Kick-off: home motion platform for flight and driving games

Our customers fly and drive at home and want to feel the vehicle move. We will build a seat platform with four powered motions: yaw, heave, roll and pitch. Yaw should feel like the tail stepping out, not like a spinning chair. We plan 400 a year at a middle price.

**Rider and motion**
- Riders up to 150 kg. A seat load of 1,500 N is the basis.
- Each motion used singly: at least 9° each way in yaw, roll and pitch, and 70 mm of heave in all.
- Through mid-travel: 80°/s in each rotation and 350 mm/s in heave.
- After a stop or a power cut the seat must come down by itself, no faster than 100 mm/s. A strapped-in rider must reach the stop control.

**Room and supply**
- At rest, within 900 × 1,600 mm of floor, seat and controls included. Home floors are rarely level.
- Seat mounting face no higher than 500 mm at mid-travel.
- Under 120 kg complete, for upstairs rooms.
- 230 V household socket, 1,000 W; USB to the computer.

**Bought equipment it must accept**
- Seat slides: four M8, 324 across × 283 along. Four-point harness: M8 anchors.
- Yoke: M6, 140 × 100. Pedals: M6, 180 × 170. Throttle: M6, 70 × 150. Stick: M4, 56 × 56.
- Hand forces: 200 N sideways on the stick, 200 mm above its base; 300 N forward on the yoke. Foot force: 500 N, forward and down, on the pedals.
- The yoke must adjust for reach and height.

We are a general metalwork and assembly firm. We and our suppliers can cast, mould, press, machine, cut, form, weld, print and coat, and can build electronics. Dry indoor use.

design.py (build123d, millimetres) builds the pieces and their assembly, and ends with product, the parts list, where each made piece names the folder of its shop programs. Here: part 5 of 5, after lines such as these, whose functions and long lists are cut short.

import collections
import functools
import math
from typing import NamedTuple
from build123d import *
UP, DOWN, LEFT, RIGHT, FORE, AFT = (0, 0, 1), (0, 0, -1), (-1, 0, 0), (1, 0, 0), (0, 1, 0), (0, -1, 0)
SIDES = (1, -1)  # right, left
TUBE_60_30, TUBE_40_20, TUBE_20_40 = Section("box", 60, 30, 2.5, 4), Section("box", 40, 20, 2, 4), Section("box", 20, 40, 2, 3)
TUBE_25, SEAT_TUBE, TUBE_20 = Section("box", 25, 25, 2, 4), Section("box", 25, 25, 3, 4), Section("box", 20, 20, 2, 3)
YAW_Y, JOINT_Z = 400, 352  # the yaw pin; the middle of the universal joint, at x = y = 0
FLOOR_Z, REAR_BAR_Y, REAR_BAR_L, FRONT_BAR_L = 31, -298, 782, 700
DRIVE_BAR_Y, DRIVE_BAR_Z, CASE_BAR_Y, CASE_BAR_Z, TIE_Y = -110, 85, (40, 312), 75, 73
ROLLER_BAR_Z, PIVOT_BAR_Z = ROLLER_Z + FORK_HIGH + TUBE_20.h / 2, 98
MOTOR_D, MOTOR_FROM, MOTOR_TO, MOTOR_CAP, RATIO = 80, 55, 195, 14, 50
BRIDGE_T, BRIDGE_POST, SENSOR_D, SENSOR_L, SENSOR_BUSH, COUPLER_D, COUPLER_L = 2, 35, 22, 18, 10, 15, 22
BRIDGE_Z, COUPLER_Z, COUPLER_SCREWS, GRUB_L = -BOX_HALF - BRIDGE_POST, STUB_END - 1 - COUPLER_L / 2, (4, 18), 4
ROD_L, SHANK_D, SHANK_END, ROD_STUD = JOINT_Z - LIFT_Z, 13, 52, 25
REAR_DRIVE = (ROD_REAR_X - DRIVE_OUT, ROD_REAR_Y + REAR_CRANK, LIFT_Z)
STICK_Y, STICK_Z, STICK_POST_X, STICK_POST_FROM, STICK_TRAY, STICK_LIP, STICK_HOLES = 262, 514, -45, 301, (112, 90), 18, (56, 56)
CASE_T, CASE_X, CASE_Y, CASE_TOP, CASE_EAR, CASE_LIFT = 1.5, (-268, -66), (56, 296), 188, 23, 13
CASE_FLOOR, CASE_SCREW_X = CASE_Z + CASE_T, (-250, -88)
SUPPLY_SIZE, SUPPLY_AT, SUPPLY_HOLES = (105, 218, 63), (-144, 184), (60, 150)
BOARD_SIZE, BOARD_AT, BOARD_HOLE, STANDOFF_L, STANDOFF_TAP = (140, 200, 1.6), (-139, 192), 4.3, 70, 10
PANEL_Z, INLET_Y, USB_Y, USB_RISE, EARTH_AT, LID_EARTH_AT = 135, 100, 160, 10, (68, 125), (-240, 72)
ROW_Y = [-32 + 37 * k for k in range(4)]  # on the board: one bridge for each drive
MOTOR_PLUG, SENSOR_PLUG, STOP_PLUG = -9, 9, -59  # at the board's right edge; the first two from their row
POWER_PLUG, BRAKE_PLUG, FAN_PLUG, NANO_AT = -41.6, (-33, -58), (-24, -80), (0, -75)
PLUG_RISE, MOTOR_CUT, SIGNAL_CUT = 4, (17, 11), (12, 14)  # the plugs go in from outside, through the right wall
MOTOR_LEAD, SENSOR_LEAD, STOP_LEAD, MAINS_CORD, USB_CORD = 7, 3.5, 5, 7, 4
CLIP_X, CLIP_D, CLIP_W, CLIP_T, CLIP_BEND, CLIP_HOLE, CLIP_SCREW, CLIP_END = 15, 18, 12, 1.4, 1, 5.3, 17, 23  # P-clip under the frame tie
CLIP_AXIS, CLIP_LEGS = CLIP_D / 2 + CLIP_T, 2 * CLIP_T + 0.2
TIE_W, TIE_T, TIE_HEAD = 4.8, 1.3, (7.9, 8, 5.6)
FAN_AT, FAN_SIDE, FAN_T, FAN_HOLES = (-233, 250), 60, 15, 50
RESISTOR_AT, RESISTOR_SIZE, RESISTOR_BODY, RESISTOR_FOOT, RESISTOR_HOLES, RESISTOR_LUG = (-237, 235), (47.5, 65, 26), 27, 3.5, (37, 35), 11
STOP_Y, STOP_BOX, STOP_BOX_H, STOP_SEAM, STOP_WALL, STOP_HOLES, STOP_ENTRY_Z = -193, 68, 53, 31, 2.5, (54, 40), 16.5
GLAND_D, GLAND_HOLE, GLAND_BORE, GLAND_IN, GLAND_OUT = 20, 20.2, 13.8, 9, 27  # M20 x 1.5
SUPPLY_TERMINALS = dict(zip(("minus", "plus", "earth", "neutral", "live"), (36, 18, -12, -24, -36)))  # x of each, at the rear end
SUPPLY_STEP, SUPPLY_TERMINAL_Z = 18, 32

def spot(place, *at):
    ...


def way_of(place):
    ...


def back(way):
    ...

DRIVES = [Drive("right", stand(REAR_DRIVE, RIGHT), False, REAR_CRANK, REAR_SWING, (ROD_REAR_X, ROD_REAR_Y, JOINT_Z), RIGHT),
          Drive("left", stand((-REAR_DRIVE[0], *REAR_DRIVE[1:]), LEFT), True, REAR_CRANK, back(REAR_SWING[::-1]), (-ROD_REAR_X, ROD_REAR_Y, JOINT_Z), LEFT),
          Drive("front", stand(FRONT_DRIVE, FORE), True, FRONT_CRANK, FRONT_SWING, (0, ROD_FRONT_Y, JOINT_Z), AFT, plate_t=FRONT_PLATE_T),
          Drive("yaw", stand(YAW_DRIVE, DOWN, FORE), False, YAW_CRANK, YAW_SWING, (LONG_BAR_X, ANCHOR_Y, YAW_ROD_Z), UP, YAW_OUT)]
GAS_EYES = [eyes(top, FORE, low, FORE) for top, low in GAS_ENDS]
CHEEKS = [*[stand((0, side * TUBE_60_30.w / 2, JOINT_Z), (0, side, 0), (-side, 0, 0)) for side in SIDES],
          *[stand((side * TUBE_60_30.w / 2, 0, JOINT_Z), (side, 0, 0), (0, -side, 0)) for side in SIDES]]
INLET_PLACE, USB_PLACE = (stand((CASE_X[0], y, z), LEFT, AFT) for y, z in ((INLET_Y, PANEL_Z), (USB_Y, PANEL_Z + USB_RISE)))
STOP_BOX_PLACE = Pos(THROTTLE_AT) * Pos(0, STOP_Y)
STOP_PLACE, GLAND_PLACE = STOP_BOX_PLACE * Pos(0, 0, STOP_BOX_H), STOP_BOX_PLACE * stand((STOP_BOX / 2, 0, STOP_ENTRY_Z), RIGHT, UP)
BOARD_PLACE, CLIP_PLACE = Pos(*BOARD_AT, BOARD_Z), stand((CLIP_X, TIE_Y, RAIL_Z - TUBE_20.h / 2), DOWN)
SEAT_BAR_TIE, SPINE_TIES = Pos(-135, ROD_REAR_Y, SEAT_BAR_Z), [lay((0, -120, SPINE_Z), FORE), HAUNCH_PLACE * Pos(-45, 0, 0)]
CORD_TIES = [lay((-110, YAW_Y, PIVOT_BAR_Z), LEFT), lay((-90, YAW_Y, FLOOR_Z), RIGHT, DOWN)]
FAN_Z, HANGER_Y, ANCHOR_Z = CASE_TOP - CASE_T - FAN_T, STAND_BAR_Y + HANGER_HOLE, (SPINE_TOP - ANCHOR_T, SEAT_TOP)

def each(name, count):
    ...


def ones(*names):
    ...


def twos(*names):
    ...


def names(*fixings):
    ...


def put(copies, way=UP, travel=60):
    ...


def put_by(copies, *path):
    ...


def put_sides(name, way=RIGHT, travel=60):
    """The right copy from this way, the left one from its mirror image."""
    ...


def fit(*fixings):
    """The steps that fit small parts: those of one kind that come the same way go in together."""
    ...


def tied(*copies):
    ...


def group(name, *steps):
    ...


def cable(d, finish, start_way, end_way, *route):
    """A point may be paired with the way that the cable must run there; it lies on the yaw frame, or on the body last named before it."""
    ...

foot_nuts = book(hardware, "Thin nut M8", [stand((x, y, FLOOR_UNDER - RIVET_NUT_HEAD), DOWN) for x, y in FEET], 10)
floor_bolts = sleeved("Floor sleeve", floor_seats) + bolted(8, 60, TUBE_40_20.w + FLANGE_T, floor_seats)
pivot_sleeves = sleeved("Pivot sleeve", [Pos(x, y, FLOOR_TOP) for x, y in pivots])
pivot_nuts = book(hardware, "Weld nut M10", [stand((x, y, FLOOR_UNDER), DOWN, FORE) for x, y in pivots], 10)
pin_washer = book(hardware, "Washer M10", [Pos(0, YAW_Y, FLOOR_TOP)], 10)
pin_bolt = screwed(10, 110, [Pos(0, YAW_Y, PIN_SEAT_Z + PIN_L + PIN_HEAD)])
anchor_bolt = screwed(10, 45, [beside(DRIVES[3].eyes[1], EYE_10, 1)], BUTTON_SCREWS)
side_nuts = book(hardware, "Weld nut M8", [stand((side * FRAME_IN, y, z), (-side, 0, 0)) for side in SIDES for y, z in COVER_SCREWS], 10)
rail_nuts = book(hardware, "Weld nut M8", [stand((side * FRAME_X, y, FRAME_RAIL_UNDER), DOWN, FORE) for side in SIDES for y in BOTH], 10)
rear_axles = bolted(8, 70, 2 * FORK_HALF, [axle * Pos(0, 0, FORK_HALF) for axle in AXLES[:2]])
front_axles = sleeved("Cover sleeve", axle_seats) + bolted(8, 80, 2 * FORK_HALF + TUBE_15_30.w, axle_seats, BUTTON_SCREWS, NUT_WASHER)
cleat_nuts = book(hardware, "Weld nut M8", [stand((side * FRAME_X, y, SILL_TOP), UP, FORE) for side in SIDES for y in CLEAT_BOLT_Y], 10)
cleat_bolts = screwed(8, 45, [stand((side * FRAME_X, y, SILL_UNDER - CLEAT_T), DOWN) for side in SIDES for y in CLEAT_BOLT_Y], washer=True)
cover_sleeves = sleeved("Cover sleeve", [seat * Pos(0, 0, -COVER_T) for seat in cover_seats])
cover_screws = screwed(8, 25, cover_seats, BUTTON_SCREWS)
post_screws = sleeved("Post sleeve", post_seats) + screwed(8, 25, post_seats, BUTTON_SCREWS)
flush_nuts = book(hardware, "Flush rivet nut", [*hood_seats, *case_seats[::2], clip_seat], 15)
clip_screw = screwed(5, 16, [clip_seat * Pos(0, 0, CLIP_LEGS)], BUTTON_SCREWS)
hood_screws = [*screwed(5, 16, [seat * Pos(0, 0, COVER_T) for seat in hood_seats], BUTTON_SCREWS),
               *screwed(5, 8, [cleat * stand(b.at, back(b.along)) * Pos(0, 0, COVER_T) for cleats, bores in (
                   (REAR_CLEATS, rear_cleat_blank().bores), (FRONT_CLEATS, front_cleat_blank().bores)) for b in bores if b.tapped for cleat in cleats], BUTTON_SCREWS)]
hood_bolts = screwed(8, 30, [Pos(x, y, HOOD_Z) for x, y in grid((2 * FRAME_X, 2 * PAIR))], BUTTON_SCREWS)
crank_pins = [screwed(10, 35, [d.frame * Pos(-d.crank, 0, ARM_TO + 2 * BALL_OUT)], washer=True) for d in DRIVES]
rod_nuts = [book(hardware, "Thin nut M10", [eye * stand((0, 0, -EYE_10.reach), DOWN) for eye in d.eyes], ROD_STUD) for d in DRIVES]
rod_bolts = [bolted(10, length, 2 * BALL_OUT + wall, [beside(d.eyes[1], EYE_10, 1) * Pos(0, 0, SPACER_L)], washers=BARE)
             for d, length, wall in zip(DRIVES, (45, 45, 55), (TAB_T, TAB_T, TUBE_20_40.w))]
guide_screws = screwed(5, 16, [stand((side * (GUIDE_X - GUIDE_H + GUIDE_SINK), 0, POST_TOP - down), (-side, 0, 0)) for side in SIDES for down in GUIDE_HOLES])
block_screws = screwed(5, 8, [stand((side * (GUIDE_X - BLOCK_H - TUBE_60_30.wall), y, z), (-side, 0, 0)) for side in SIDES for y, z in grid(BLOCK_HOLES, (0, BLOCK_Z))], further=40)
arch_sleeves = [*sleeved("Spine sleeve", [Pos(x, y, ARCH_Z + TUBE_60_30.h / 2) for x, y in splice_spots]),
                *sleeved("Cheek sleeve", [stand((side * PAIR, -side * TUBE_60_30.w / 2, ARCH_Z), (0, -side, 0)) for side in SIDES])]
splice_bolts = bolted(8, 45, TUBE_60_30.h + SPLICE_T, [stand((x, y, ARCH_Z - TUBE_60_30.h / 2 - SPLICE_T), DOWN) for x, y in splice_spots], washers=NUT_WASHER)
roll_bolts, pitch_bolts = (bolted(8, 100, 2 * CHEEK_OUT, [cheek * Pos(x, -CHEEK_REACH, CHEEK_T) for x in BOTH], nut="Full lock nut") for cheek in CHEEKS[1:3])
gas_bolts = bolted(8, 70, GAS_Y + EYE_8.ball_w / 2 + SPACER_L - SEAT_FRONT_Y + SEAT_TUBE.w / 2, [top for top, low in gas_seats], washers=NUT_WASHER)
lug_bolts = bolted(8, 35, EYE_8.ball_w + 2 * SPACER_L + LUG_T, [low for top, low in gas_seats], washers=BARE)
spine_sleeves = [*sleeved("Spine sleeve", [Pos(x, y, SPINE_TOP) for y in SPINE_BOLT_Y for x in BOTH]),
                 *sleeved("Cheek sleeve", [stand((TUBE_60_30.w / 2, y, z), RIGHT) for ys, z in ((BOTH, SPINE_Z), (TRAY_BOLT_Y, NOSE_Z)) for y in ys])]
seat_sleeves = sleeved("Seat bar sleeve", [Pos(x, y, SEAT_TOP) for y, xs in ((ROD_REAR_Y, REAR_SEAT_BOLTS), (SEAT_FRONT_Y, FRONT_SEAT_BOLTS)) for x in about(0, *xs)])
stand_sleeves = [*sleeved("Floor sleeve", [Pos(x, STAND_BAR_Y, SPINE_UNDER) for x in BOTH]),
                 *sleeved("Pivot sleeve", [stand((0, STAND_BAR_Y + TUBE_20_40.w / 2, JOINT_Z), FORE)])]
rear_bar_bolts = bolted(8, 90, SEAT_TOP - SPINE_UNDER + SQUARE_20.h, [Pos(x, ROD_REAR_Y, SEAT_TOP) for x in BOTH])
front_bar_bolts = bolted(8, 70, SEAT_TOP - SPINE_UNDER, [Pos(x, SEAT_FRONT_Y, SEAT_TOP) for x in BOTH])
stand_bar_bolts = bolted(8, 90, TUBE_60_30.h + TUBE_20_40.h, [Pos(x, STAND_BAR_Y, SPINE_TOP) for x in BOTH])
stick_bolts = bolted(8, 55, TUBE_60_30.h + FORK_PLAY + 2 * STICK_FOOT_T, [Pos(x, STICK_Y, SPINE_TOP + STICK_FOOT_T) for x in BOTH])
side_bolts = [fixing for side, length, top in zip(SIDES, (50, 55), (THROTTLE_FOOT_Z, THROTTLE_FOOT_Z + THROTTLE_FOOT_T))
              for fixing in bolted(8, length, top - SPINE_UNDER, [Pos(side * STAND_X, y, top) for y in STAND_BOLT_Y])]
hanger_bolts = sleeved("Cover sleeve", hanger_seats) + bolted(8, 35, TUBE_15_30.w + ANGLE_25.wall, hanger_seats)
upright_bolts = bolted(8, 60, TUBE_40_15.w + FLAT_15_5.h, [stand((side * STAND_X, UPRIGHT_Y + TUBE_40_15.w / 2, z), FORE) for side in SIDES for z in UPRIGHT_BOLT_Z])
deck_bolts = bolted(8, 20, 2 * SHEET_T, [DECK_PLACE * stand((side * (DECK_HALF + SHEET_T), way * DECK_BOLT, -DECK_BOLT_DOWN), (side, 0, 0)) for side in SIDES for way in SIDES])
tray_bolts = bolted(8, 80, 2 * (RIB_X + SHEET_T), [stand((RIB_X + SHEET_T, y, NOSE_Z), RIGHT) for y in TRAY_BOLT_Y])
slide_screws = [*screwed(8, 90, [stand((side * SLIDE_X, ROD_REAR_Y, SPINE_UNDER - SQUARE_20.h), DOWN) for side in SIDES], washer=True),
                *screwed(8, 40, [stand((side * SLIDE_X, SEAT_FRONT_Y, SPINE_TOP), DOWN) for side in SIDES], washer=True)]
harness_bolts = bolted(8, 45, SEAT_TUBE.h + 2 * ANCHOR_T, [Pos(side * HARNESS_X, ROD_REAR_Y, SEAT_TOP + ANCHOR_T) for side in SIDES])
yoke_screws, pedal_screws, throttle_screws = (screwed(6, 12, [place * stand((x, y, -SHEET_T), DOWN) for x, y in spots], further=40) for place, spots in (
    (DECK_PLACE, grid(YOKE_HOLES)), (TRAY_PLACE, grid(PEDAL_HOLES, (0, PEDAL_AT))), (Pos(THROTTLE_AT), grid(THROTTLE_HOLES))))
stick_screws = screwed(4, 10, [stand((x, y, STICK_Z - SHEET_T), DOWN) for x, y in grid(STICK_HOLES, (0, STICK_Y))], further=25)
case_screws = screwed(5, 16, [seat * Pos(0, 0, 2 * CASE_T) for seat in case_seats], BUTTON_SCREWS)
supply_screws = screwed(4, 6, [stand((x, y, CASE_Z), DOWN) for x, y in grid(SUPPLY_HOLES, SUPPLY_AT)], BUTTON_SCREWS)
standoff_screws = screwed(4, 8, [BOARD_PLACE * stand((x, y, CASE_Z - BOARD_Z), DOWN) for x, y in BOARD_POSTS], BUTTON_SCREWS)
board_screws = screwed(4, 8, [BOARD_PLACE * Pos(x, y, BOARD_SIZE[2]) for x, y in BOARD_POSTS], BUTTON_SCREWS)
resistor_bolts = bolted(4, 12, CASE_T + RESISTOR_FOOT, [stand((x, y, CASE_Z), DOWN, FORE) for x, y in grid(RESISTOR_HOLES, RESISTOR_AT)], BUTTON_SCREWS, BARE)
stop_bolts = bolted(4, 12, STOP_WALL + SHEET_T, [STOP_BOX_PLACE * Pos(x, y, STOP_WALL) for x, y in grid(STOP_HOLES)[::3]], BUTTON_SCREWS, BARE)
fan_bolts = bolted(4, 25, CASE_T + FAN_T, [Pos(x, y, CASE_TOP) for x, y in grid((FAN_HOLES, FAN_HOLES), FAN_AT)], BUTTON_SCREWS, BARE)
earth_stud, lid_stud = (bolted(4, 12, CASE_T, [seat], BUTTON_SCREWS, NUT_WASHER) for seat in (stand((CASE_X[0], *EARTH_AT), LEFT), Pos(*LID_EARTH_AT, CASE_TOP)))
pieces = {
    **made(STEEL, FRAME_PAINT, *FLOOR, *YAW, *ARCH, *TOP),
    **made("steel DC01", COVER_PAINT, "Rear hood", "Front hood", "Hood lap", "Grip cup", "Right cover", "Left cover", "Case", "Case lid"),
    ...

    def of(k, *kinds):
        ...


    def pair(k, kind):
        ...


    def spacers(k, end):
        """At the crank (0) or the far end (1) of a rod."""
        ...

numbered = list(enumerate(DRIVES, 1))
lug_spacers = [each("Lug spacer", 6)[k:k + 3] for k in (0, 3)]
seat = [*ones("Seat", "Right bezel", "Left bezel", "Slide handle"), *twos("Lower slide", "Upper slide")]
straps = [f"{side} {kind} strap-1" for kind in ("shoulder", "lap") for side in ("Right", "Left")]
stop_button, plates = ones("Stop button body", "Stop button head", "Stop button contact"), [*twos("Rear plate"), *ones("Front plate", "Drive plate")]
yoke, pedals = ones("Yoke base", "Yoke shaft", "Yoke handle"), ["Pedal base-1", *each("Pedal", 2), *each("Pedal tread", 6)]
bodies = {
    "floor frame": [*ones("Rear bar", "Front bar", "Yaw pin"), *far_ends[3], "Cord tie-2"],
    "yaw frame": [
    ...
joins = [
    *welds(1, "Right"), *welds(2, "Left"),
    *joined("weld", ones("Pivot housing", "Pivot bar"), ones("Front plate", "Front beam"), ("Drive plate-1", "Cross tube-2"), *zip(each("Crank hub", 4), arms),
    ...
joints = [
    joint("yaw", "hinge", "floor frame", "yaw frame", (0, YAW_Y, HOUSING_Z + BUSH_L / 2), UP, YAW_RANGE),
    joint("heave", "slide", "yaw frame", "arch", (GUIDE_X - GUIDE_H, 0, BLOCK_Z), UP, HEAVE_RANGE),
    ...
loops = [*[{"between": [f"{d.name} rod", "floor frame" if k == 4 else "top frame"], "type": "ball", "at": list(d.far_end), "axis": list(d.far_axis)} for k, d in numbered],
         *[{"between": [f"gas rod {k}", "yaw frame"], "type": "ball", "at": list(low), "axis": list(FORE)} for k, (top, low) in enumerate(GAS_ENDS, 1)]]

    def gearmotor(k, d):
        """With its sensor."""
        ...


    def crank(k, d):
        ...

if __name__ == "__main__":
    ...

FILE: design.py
    def rod(k, d):
        ways = [way_of(eye) for eye in d.eyes]
        return group(f"{d.name} rod", put(f"Push rod-{k}"), *[put(copy, way, ROD_STUD) for copy, way in zip(names(rod_nuts[k - 1]), ways)],
                     *[put([end, ball], way, ROD_STUD) for end, ball, way in zip(pair(k, "Rod end"), pair(k, "Rod ball"), ways)])

    def lift_rod(k, d):
        return [rod(k, d), put(spacers(k, 0)[0], d.out, 10), put(f"@{d.name} rod", d.out, 20), put(spacers(k, 0)[1], d.out, 10), *fit(crank_pins[k - 1])]

    def rod_top(k, d):
        return [put(spacers(k, 1)[0], RIGHT if k == 3 else AFT, 30), put(spacers(k, 1)[1], d.far_axis, 10), *fit(rod_bolts[k - 1])]

    def gas_spring(k):
        top, low = (way_of(eye) for eye in GAS_EYES[k - 1])
        return [group(f"gas spring {k}", put(of(k, "Gas spring tube", "Gas spring rod")),
                      *[put([end, ball], way, 15) for end, ball, way in zip(pair(k, "Gas eye"), pair(k, "Gas ball"), (top, low))]),
                put(f"Gas spacer-{k}", FORE, 30), put(lug_spacers[k - 1][1], UP, 20), put_by(f"@gas spring {k}", (0, 0, 3), (0, 30, 0)), put(lug_spacers[k - 1][::2], FORE, 10)]

    # Each weldment is coated before its nuts, sleeves and plugs go in, and the leads are laid before the covers go on.
    control_unit = group(
        "control unit", put("Case-1"), put(each("Standoff", 6)), put(ones("Power supply", "Brake resistor"), UP, 120), *fit(standoff_screws, supply_screws, resistor_bolts, earth_stud),
        put("Mains inlet-1", LEFT, 40), put("USB socket-1", LEFT, 30), put("Panel ring-2", RIGHT, 30), put("Board-1"), *fit(board_screws),
        group("case lid", put("Case lid-1"), put("Fan-1", DOWN, 20), *fit(fan_bolts, lid_stud)), put("@case lid", UP, 130))
    yaw_frame = group(
        "yaw frame", put("Right sill-1"), put(["Cross tube-2", *ones("Case bar", "Front beam")]), put("Left sill-1", LEFT), *fit(cleat_nuts), put([*each("Frame leg", 4), *each("Frame stile", 2)]),
        put(ones("Right frame rail", "Left frame rail")), put("Frame tie-1"), put("Cross tube-1", AFT), put(each("Fork", 4), DOWN), put("Pivot bar-1"), put("Pivot housing-1", DOWN),
        put([*plates, *twos("Shelf", "Gas lug")], UP, 40), put("Plate tie-1"), *[put(f"Crank stop-{k}", d.out, 10) for k, d in numbered],
        put(each("Front cleat", 2), FORE), *fit(side_nuts, rail_nuts, flush_nuts, cover_sleeves),
        put("Pivot bush-1", DOWN, 20), put(each("Rear cleat", 2), AFT, 90), *fit(cleat_bolts), put(each("Buffer", 2)),
        *[put(of(k, "Roller", "Roller sleeve"), DOWN) for k in (1, 2, 3, 4)], *fit(rear_axles, front_axles),
        *[gearmotor(k, d) for k, d in numbered],
        put_by("@right gearmotor", (-37, 0, 0), (0, 0, 200)), put_by("@left gearmotor", (37, 0, 0), (0, 0, 200)), put_by("@front gearmotor", (0, -40, 0), (0, 0, 200)),
        put_by("@yaw gearmotor", (0, 0, 37), (30, 0, 0), (0, -70, 0), (0, 0, 200)),
        *[step for k, d in numbered for step in crank(k, d)], *[step for k, d in numbered[:3] for step in lift_rod(k, d)],
        *[put(spacer, DOWN, 10) for spacer in spacers(4, 0)[::-1]], rod(4, DRIVES[3]), put("@yaw rod", DOWN, 20), *fit(crank_pins[3]),
        control_unit, put_by("@control unit", (0, 0, CASE_LIFT), (-250, 0, 0)), *fit(case_screws), put("Cable clip-1", DOWN, 10), *fit(clip_screw))
    arch = group(
        "arch", put("Arch splice-1"),
        *[step for k, side in enumerate(SIDES, 1) for step in (
            group(f"arch half {k}", put(f"Arch top-{k}"), put(f"Arch haunch-{k}", (side, 0, 0)), put(f"Arch leg-{k}", DOWN), put(f"Arch plug-{k}", DOWN, 15)),
            put(f"@arch half {k}"))], *fit(arch_sleeves, splice_bolts),
        *[step for k, side in enumerate(SIDES, 1) for step in (
            group(f"guide {k}", put(f"Post-{k}"), put(of(k, "Guide rail", "Carriage"), (-side, 0, 0)),
                  *fit(guide_screws[3 * k - 3:3 * k - 2]),
                  *[{**put(screw.copy, screw.way, 30), "aside": {f"Carriage-{k}": [0, 0, slid]}} for screw, slid in zip(guide_screws[3 * k - 2:], (-40, 40))]),
            put(f"@guide {k}", (side, 0, 0)))],
        *fit(block_screws))
    cheeks = [group(f"cheek {k}", put(f"Cheek-{k}"), *[put(copy, back(way_of(place)), 15) for copy in of(k, "Cup shim", "Needle cup")]) for k, place in enumerate(CHEEKS, 1)]
    order = [
        put("Rear bar-1"), put(each("Rear track", 2)),
        *[step for k in (1, 2) for step in (group(f"long bar {k}", put(f"Long bar-{k}"), *[put(flange, way) for flange, way in zip(pair(k, "Bar flange"), (AFT, FORE))],
                                                  *fit(pivot_nuts[k:])),
                                            put(f"@long bar {k}", FORE))],
        group("front bar", put("Front bar-1"), put(each("Front track", 2)), *fit(pivot_nuts[:1])), put("@front bar", FORE), *fit(floor_bolts, pivot_sleeves),
        put(each("Floor plug", 4)[::2], RIGHT, 15), put(each("Floor plug", 4)[1::2], LEFT, 15), put(each("Rivet nut", 4), DOWN, 20), *fit(foot_nuts),
        put(each("Levelling foot", 4), DOWN, 30), *fit(pin_washer),
        yaw_frame, put("@yaw frame", UP, 100), put("Yaw pin-1", UP, 110), *fit(pin_bolt, anchor_bolt), tied("Cord tie-1", "Cord tie-2"),
        group("front hood", put("Front hood-1"), put(["Hood lap-1", *each("Grip cup", 2)], DOWN)), put("@front hood", UP, 320), put("Rear hood-1", UP, 320), *fit(hood_screws, hood_bolts),
        arch, put("@arch", UP, 150), *fit(post_screws), put("Right cover-1", RIGHT), put("Left cover-1", LEFT), *fit(cover_screws),
        *cheeks, put("@cheek 1", FORE), put("Cross-1", AFT), put("@cheek 2", AFT), *fit(roll_bolts), put("@cheek 3", RIGHT), put("@cheek 4", LEFT),
        group("spine", put("Spine-1"), put("Spine crank-1", FORE), put("Spine nose-1", FORE), put("Spine plug-1", AFT, 15), put("Spine plug-2", FORE, 15), *fit(spine_sleeves)),
        put("@spine", UP, 150), *fit(pitch_bolts),
        group("seat frame", put("Seat side-1"), put(ones("Rear seat bar", "Front seat bar")), put("Seat side-2", LEFT), *fit(seat_sleeves)), put("@seat frame"),
        group("rod bar", put("Rod bar-1"), *put_sides("Rod tab")), put("@rod bar", AFT), *fit(rear_bar_bolts, front_bar_bolts),
        group("stand bar", put("Stand bar-1"), put("Right hanger-1", RIGHT), put("Left hanger-1", LEFT), *fit(stand_sleeves)),
        put_by("@stand bar", (0, 0, -35), (500, 0, 0)), *fit(stand_bar_bolts),
        # The gas springs go in and come out at their full length, with the front rod free and the nose lifted; the nose is pressed down to bolt that rod.
        *rod_top(*numbered[0]), *rod_top(*numbered[1]), *gas_spring(1), *gas_spring(2), *fit(gas_bolts, lug_bolts), *rod_top(*numbered[2]),
        *[step for k, side in enumerate(SIDES, 1) for step in (
            group(f"stand rail {k}", put(f"Stand rail-{k}"), put(f"Stand strap-{k}", FORE), put(f"Stand brace-{k}"), put(f"Rail plug-{k}", AFT, 15)),
            put(f"@stand rail {k}", (side, 0, 0)),
            group(f"upright {k}", put(f"Upright-{k}"), put(f"Upright head-{k}"), put(f"Deck ear-{k}", (-side, 0, 0)), put(f"Upright plug-{k}", DOWN, 15)),
            put(f"@upright {k}", FORE))],
        group("throttle mount", put("Throttle foot-1"), put("Throttle post-1"), put("Tray arm-2", LEFT), put("Throttle tray-1"), put("Arm plug-2", LEFT, 15)), put("@throttle mount"),
        *fit(side_bolts, hanger_bolts, upright_bolts), put("Deck-1"), *fit(deck_bolts),
        group("pedal tray", put("Pedal tray-1"), put(each("Tray rib", 2), DOWN)), put("@pedal tray"), *fit(tray_bolts),
        group("stick mount", put("Stick post-1"), put([*each("Stick foot", 2), "Tray arm-1"], RIGHT), put("Stick tray-1"), put("Post plug-1", DOWN, 15), put("Arm plug-1", RIGHT, 13)),
        put_by("@stick mount", (-70, 0, 0), (0, 0, 150)), *fit(stick_bolts),
        put(each("Strap anchor", 4), AFT), *fit(harness_bolts), put(each("Pillar", 2), AFT),
        put("Stop box-1"), *fit(stop_bolts), put(ones("Gland", "Gland seal"), RIGHT, 15), put("Gland nut-1", LEFT, 10),
        group("stop lid", put("Stop box lid-1"), put(stop_button[:2], UP, 20), put("Panel ring-1", DOWN, 30), put(stop_button[2], DOWN, 20)), put("@stop lid"),
        tied("Seat bar tie-1", *each("Spine tie", 2)), put(seat, UP, 100), *fit(slide_screws[:6]),
        *[put_by(screw.copy, (0, 0, -75), (0, -40, 0), (side * 200, 0, 0)) for screw, side in zip(slide_screws[6:], SIDES)],
        *[{"put": [strap], "in_place": "threaded"} for strap in straps],
        *[{"put": pair(k, "Strap adjuster"), "along": straps[k - 1]} for k in (1, 2)], {"put": ["Buckle-1"], "along": straps[0]},
        put(yoke), put(pedals), put("Stick-1"), put("Throttle-1"), *fit(yoke_screws, pedal_screws, stick_screws, throttle_screws)]

    def terminal(name):
        return SUPPLY_AT[0] + SUPPLY_TERMINALS[name], SUPPLY_AT[1] + (SUPPLY_STEP - SUPPLY_SIZE[1]) / 2, CASE_FLOOR + SUPPLY_TERMINAL_Z

    def on_board(x, y, up=0):
        return spot(BOARD_PLACE, x, y, BOARD_SIZE[2] + up)

    def socket(y):
        return on_board(BOARD_SIZE[0] / 2 - PLUG_RISE, y, PLUG_RISE)

    def drive_cable(d, row, end_way, *points):
        """From its socket on the board, straight through the case's wall."""
        finish, plug = ("black rubber", MOTOR_PLUG) if d == MOTOR_LEAD else ("grey rubber", SENSOR_PLUG)
        x, y, z = socket(ROW_Y[row] + plug)
        return cable(d, finish, RIGHT, end_way, (x, y, z), ((x + 25, y, z), RIGHT), *points)

    def in_tie(place, tube, d, way, across=0):
        """Straight through a tie, along its x or against it."""
        heading = tuple(way * v for v in place.x_axis.direction)
        return [(spot(place, way * x, (tube.w + d) / 2, across), heading) for x in (-TIE_W, TIE_W)]

    def cord(d, finish, start, across, out):
        """Forward inside the cover, along the pivot bar, round a loop beside the yaw pin, and from the front bar to the floor."""
        x, y, z = start
        return cable(d, finish, LEFT, LEFT, start, ((-285, y + 26, z), FORE), ((-285, 280, z), FORE), ((-262, 328, z - 4), (0.65, 0.75, -0.1)),
                     *in_tie(CORD_TIES[0], TUBE_40_20, d, -1, across), "floor frame", ((out, YAW_Y - 35, (PIVOT_BAR_Z + FLOOR_Z) / 2), DOWN),
                     *in_tie(CORD_TIES[1], TUBE_40_20, d, -1, across), ((-150, 340 + 2 * across, 8), (-0.7, -0.68, -0.2)), (-230, 315 + 2 * across, d / 2))

    def clipped(x, z, way=-1):
        """Through the P-clip, this far off its axis."""
        return [((CLIP_X + x, TIE_Y + way * y, CLIP_PLACE.position.Z - CLIP_AXIS + z), (0, way, 0)) for y in (-CLIP_W, CLIP_W)]

    def motor_end(d, *at):
        return spot(d.motor, *at, MOTOR_TO - MOTOR_CAP / 2)

    def sensor_end(d):
        return spot(d.frame, 0, 0, BRIDGE_Z - BRIDGE_T - SENSOR_L - 5)

    right, left, front, yawing = DRIVES
    earth = (CASE_X[0] + 10, *EARTH_AT)
    lugs = [(RESISTOR_AT[0], RESISTOR_AT[1] + side * (RESISTOR_SIZE[1] / 2 + RESISTOR_LUG - 3), CASE_FLOOR + RESISTOR_SIZE[2] / 2) for side in SIDES]

    # Mains: inlet (100-240 V, 10 A, fuse and switch) -> supply. The mains cord and the USB cord are tied on each side of the yaw joint, with a loop between.
    # Earth: inlet -> stud on the case -> supply, and -> stud on the lid. The case's bare ears bond the yaw frame through their screws.
    # 24 V, 42 A: supply -> board J1, 6 mm2. 12 V and 5 V, 0.5 A each: step-down modules on the board, for the gate drivers and for controller and sensors.
    # Left, yaw, right and front motor (24 V, 13 A rated, 28 A peak): J2 to J5, 2 x 2.5 mm2. Each has a synchronous bridge of four 3 milliohm MOSFETs
    # (about 1.5 W in all at 13 A), a 1 milliohm shunt whose amplifier feeds A4 to A7, a relay, and a 25 A blade fuse that carries only what the supply delivers.
    # By these shunts the controller holds each motor to 28 A, driving or braking, its mean to 13 A, and the supply to 42 A.
    # Their angle sensors (5 V): inputs A0 to A3, J6 to J9, 3 x 0.25 mm2; an open lead reads 0 V, which stops the drives. Fan (24 V, 2 W): J10.
    # Brake resistor (1 ohm, above 26.5 V): J12, behind a 15 A blade fuse. Computer: USB socket -> controller; a diode keeps its 5 V off the 24 V rail.
    # Stop button (24 V, 0.2 A): J11, 2 x 0.5 mm2, with a loop at the universal joint and one under the hood. It feeds the four relays' coils.
    # The button, a broken lead or a failing supply drops the relays, which cut each motor from its bridge and short it until the computer starts anew.
    # There are no holding brakes. Against the shorted motors a rear crank sinks at about 70 degrees a second under the heaviest rider, and the seat
    # settles 10 degrees nose-up on the crank pads; leant forward it comes down on the buffers, and empty it rises onto the upper pads, where it is also parked.
    # Plugs and ring terminals aren't drawn, the two cords end on the floor, and the USB leads of yoke, stick, throttle and pedals, which go straight to the computer, are left out
    cables = [
        cord(MAINS_CORD, "black rubber", spot(INLET_PLACE, 0, -13.5, -6), -USB_CORD / 2, -52),
        cord(USB_CORD, "black rubber", spot(USB_PLACE, 0, 0, -5), MAINS_CORD / 2, -45),
        cable(2.8, "brown rubber", RIGHT, DOWN, spot(INLET_PLACE, -7, 14, -32), (-215, 92, 144), (-196, 83, 140), terminal("live")),
        cable(2.8, "blue rubber", RIGHT, DOWN, spot(INLET_PLACE, 7, 14, -32), (-212, 80, 149), (-182, 77, 144), terminal("neutral")),
        cable(2.8, "green rubber", RIGHT, LEFT, spot(INLET_PLACE, 0, -13.5, -32), ((-222, 85, 119), AFT), earth),
        cable(2.8, "green rubber", RIGHT, DOWN, earth, (-225, 66, 131), (-178, 68, 138), terminal("earth")),
        cable(2.8, "green rubber", RIGHT, UP, earth, ((-236, 68, 146), UP), (*LID_EARTH_AT, CASE_TOP - 12)),
        *[cable(5, colour, UP, FORE, terminal(pole), ((-152 + way * 12, y, high), LEFT), on_board(POWER_PLUG + way * 3.6, PLUG_RISE - BOARD_SIZE[1] / 2, PLUG_RISE))
          for pole, colour, way, y, high in (("plus", "red rubber", -1, 65, 152), ("minus", "black rubber", 1, 71, 160))],
        cable(USB_CORD, "black rubber", RIGHT, FORE, spot(USB_PLACE, 0, 0, -26), ((-220, 135, 160), (0, -0.9, 0.44)), (-205, 84, 177), ((-165, 66, 177), RIGHT),
              on_board(NANO_AT[0], NANO_AT[1] - 22, 10)),
        *[cable(1.5, colour, AFT, DOWN, (FAN_AT[0] + 24 + pole, FAN_AT[1] - FAN_SIDE / 2, FAN_Z + 7), ((-203 + pole, 135, 181), AFT), (-178, 112 + pole, 178),
                on_board(FAN_PLUG[0] - 1.25 + pole, FAN_PLUG[1])) for colour, pole in (("red rubber", 0), ("black rubber", 2.5))],
        *[cable(2.5, colour, UP, DOWN, on_board(BRAKE_PLUG[0] + side * 2.5, BRAKE_PLUG[1]), ((-192, 142 + side * 2, 176), (-0.85, 0.5, 0)), (-222, lug[1] - 25, 145), lug)
          for colour, side, lug in zip(("black rubber", "red rubber"), SIDES, lugs)],
        cable(STOP_LEAD, "black rubber", RIGHT, LEFT, "top frame", spot(STOP_BOX_PLACE, 5, 0, STOP_ENTRY_Z), (spot(GLAND_PLACE, 0, 0, GLAND_OUT + 1), RIGHT),
              ((-243, -212, 500), DOWN), ((-216, -204, 450), (0.75, 0, -0.66)), ((-176, -208, 427), RIGHT), *in_tie(SEAT_BAR_TIE, SEAT_TUBE, STOP_LEAD, 1),
              ((-62, -190, 410), (0.65, 0.7, -0.3)), *in_tie(SPINE_TIES[0], TUBE_60_30, STOP_LEAD, 1), ((-75, -60, 372), (-0.7, 0.65, -0.3)), ((-122, 5, 368), FORE),
              "arch", ((-92, 52, 342), (0.3, 0.2, -0.93)), *in_tie(SPINE_TIES[1], TUBE_60_30, STOP_LEAD, -1), ((-196, 36, 235), DOWN),
              "yaw frame", ((-150, 42, 125), RIGHT), ((-75, 42, 180), (0.8, 0, 0.6)), ((-12, 40, 201), RIGHT), *clipped(0, 6, 1), ((-15, 128, 186), (-0.85, 0.25, -0.45)),
              (tuple(Vector(socket(STOP_PLUG)) + (20, 0, 0)), LEFT), socket(STOP_PLUG)),
        drive_cable(MOTOR_LEAD, 0, LEFT, *clipped(-3.6, -3.5), ((-26, 24, 187), LEFT), motor_end(left, 0, MOTOR_D / 2)),
        drive_cable(MOTOR_LEAD, 1, AFT, ((-12, 166, 146), (0.15, -0.9, -0.4)), spot(yawing.motor, 25, 15, MOTOR_TO)),
        drive_cable(MOTOR_LEAD, 2, RIGHT, ((19, 176, 178), AFT), *clipped(3.6, -3.5), (52, 25, 180), motor_end(right, 0, -MOTOR_D / 2)),
        drive_cable(MOTOR_LEAD, 3, FORE, ((2, 244, 176), (0.7, -0.6, 0.4)), ((75, 206, 203), (0.97, -0.24, 0)), ((215, 184, 176), RIGHT), motor_end(front, 0, MOTOR_D / 2)),
        drive_cable(SENSOR_LEAD, 0, LEFT, *clipped(0, 1.2), (22, -40, 180), (18, -135, 162), ((-30, REAR_DRIVE[1], 137), LEFT), sensor_end(left)),
        drive_cable(SENSOR_LEAD, 1, AFT, ((6, 150, 195), AFT), *clipped(-5, 3), (-25, -5, 209), spot(yawing.frame, 5, 0, BRIDGE_Z - BRIDGE_T - SENSOR_L - 2.5)),
        drive_cable(SENSOR_LEAD, 2, RIGHT, ((20, 176, 187), AFT), *clipped(5, 3), (32, -40, 172), (32, -135, 142), sensor_end(right)),
        drive_cable(SENSOR_LEAD, 3, FORE, ((-19, 256, 152), (0.1, -0.95, -0.3)), (12, 182, 138), ((48, 158, 136), RIGHT), sensor_end(front))]

    def pose(right=0, left=0, front=0, yaw=0, seconds=0.9):
        """Crank angles; a positive one lifts, or swings the tail to the right."""
        return {"move": {"right crank": -right, "left crank": left, "front crank": front, "yaw crank": yaw}, "seconds": seconds}

    product = {
        "name": "Four-axis motion simulator platform with flight seat",
        "yearly": 400,
        "pieces": pieces,
        "bodies": bodies,
        "joins": joins,
        "joints": joints,
        "loops": loops,
        "couples": [{"follows": f"{d.name} armature", "drive": f"{d.name} crank", "ratio": RATIO, "between": of(k, "Armature", "Output shaft"), "unit": True} for k, d in numbered],
        # Heave reaches 420 mm/s at the motors' rated speed, and 500 lightly loaded.
        "drives": [{"joint": f"{d.name} crank", "by": of(k, "Motor", "Armature"), "rated": 25, "peak": 55, "speed": 480, "brake": False} for k, d in numbered],
        "tools": [{"on": "Seat-1", "at": [0, -80, 750], "payload_kg": 150}],
        "cables": cables,
        "order": order,
        "show": [pose(51, 51, 33), pose(-48, -48, -33), pose(-44, -44, 53), pose(45, 45, -49), pose(47, -45, 0, 44), pose(-45, 47, 0, -48), pose()],
        "carries": [{"on": ["Seat-1"], "newtons": 1500}],
        "spec": {"grams": 105000,
                 "volts": 230, "watts": 1000,
                 "loads": [{"on": "Stick-1", "newtons": 200, "way": list(RIGHT), "at": [0, STICK_Y, STICK_Z + 200]},
                           {"on": "Yoke base-1", "newtons": 300, "way": list(FORE)}, {"on": "Pedal base-1", "newtons": 500, "way": [0, 0.7, -0.7]}]}}
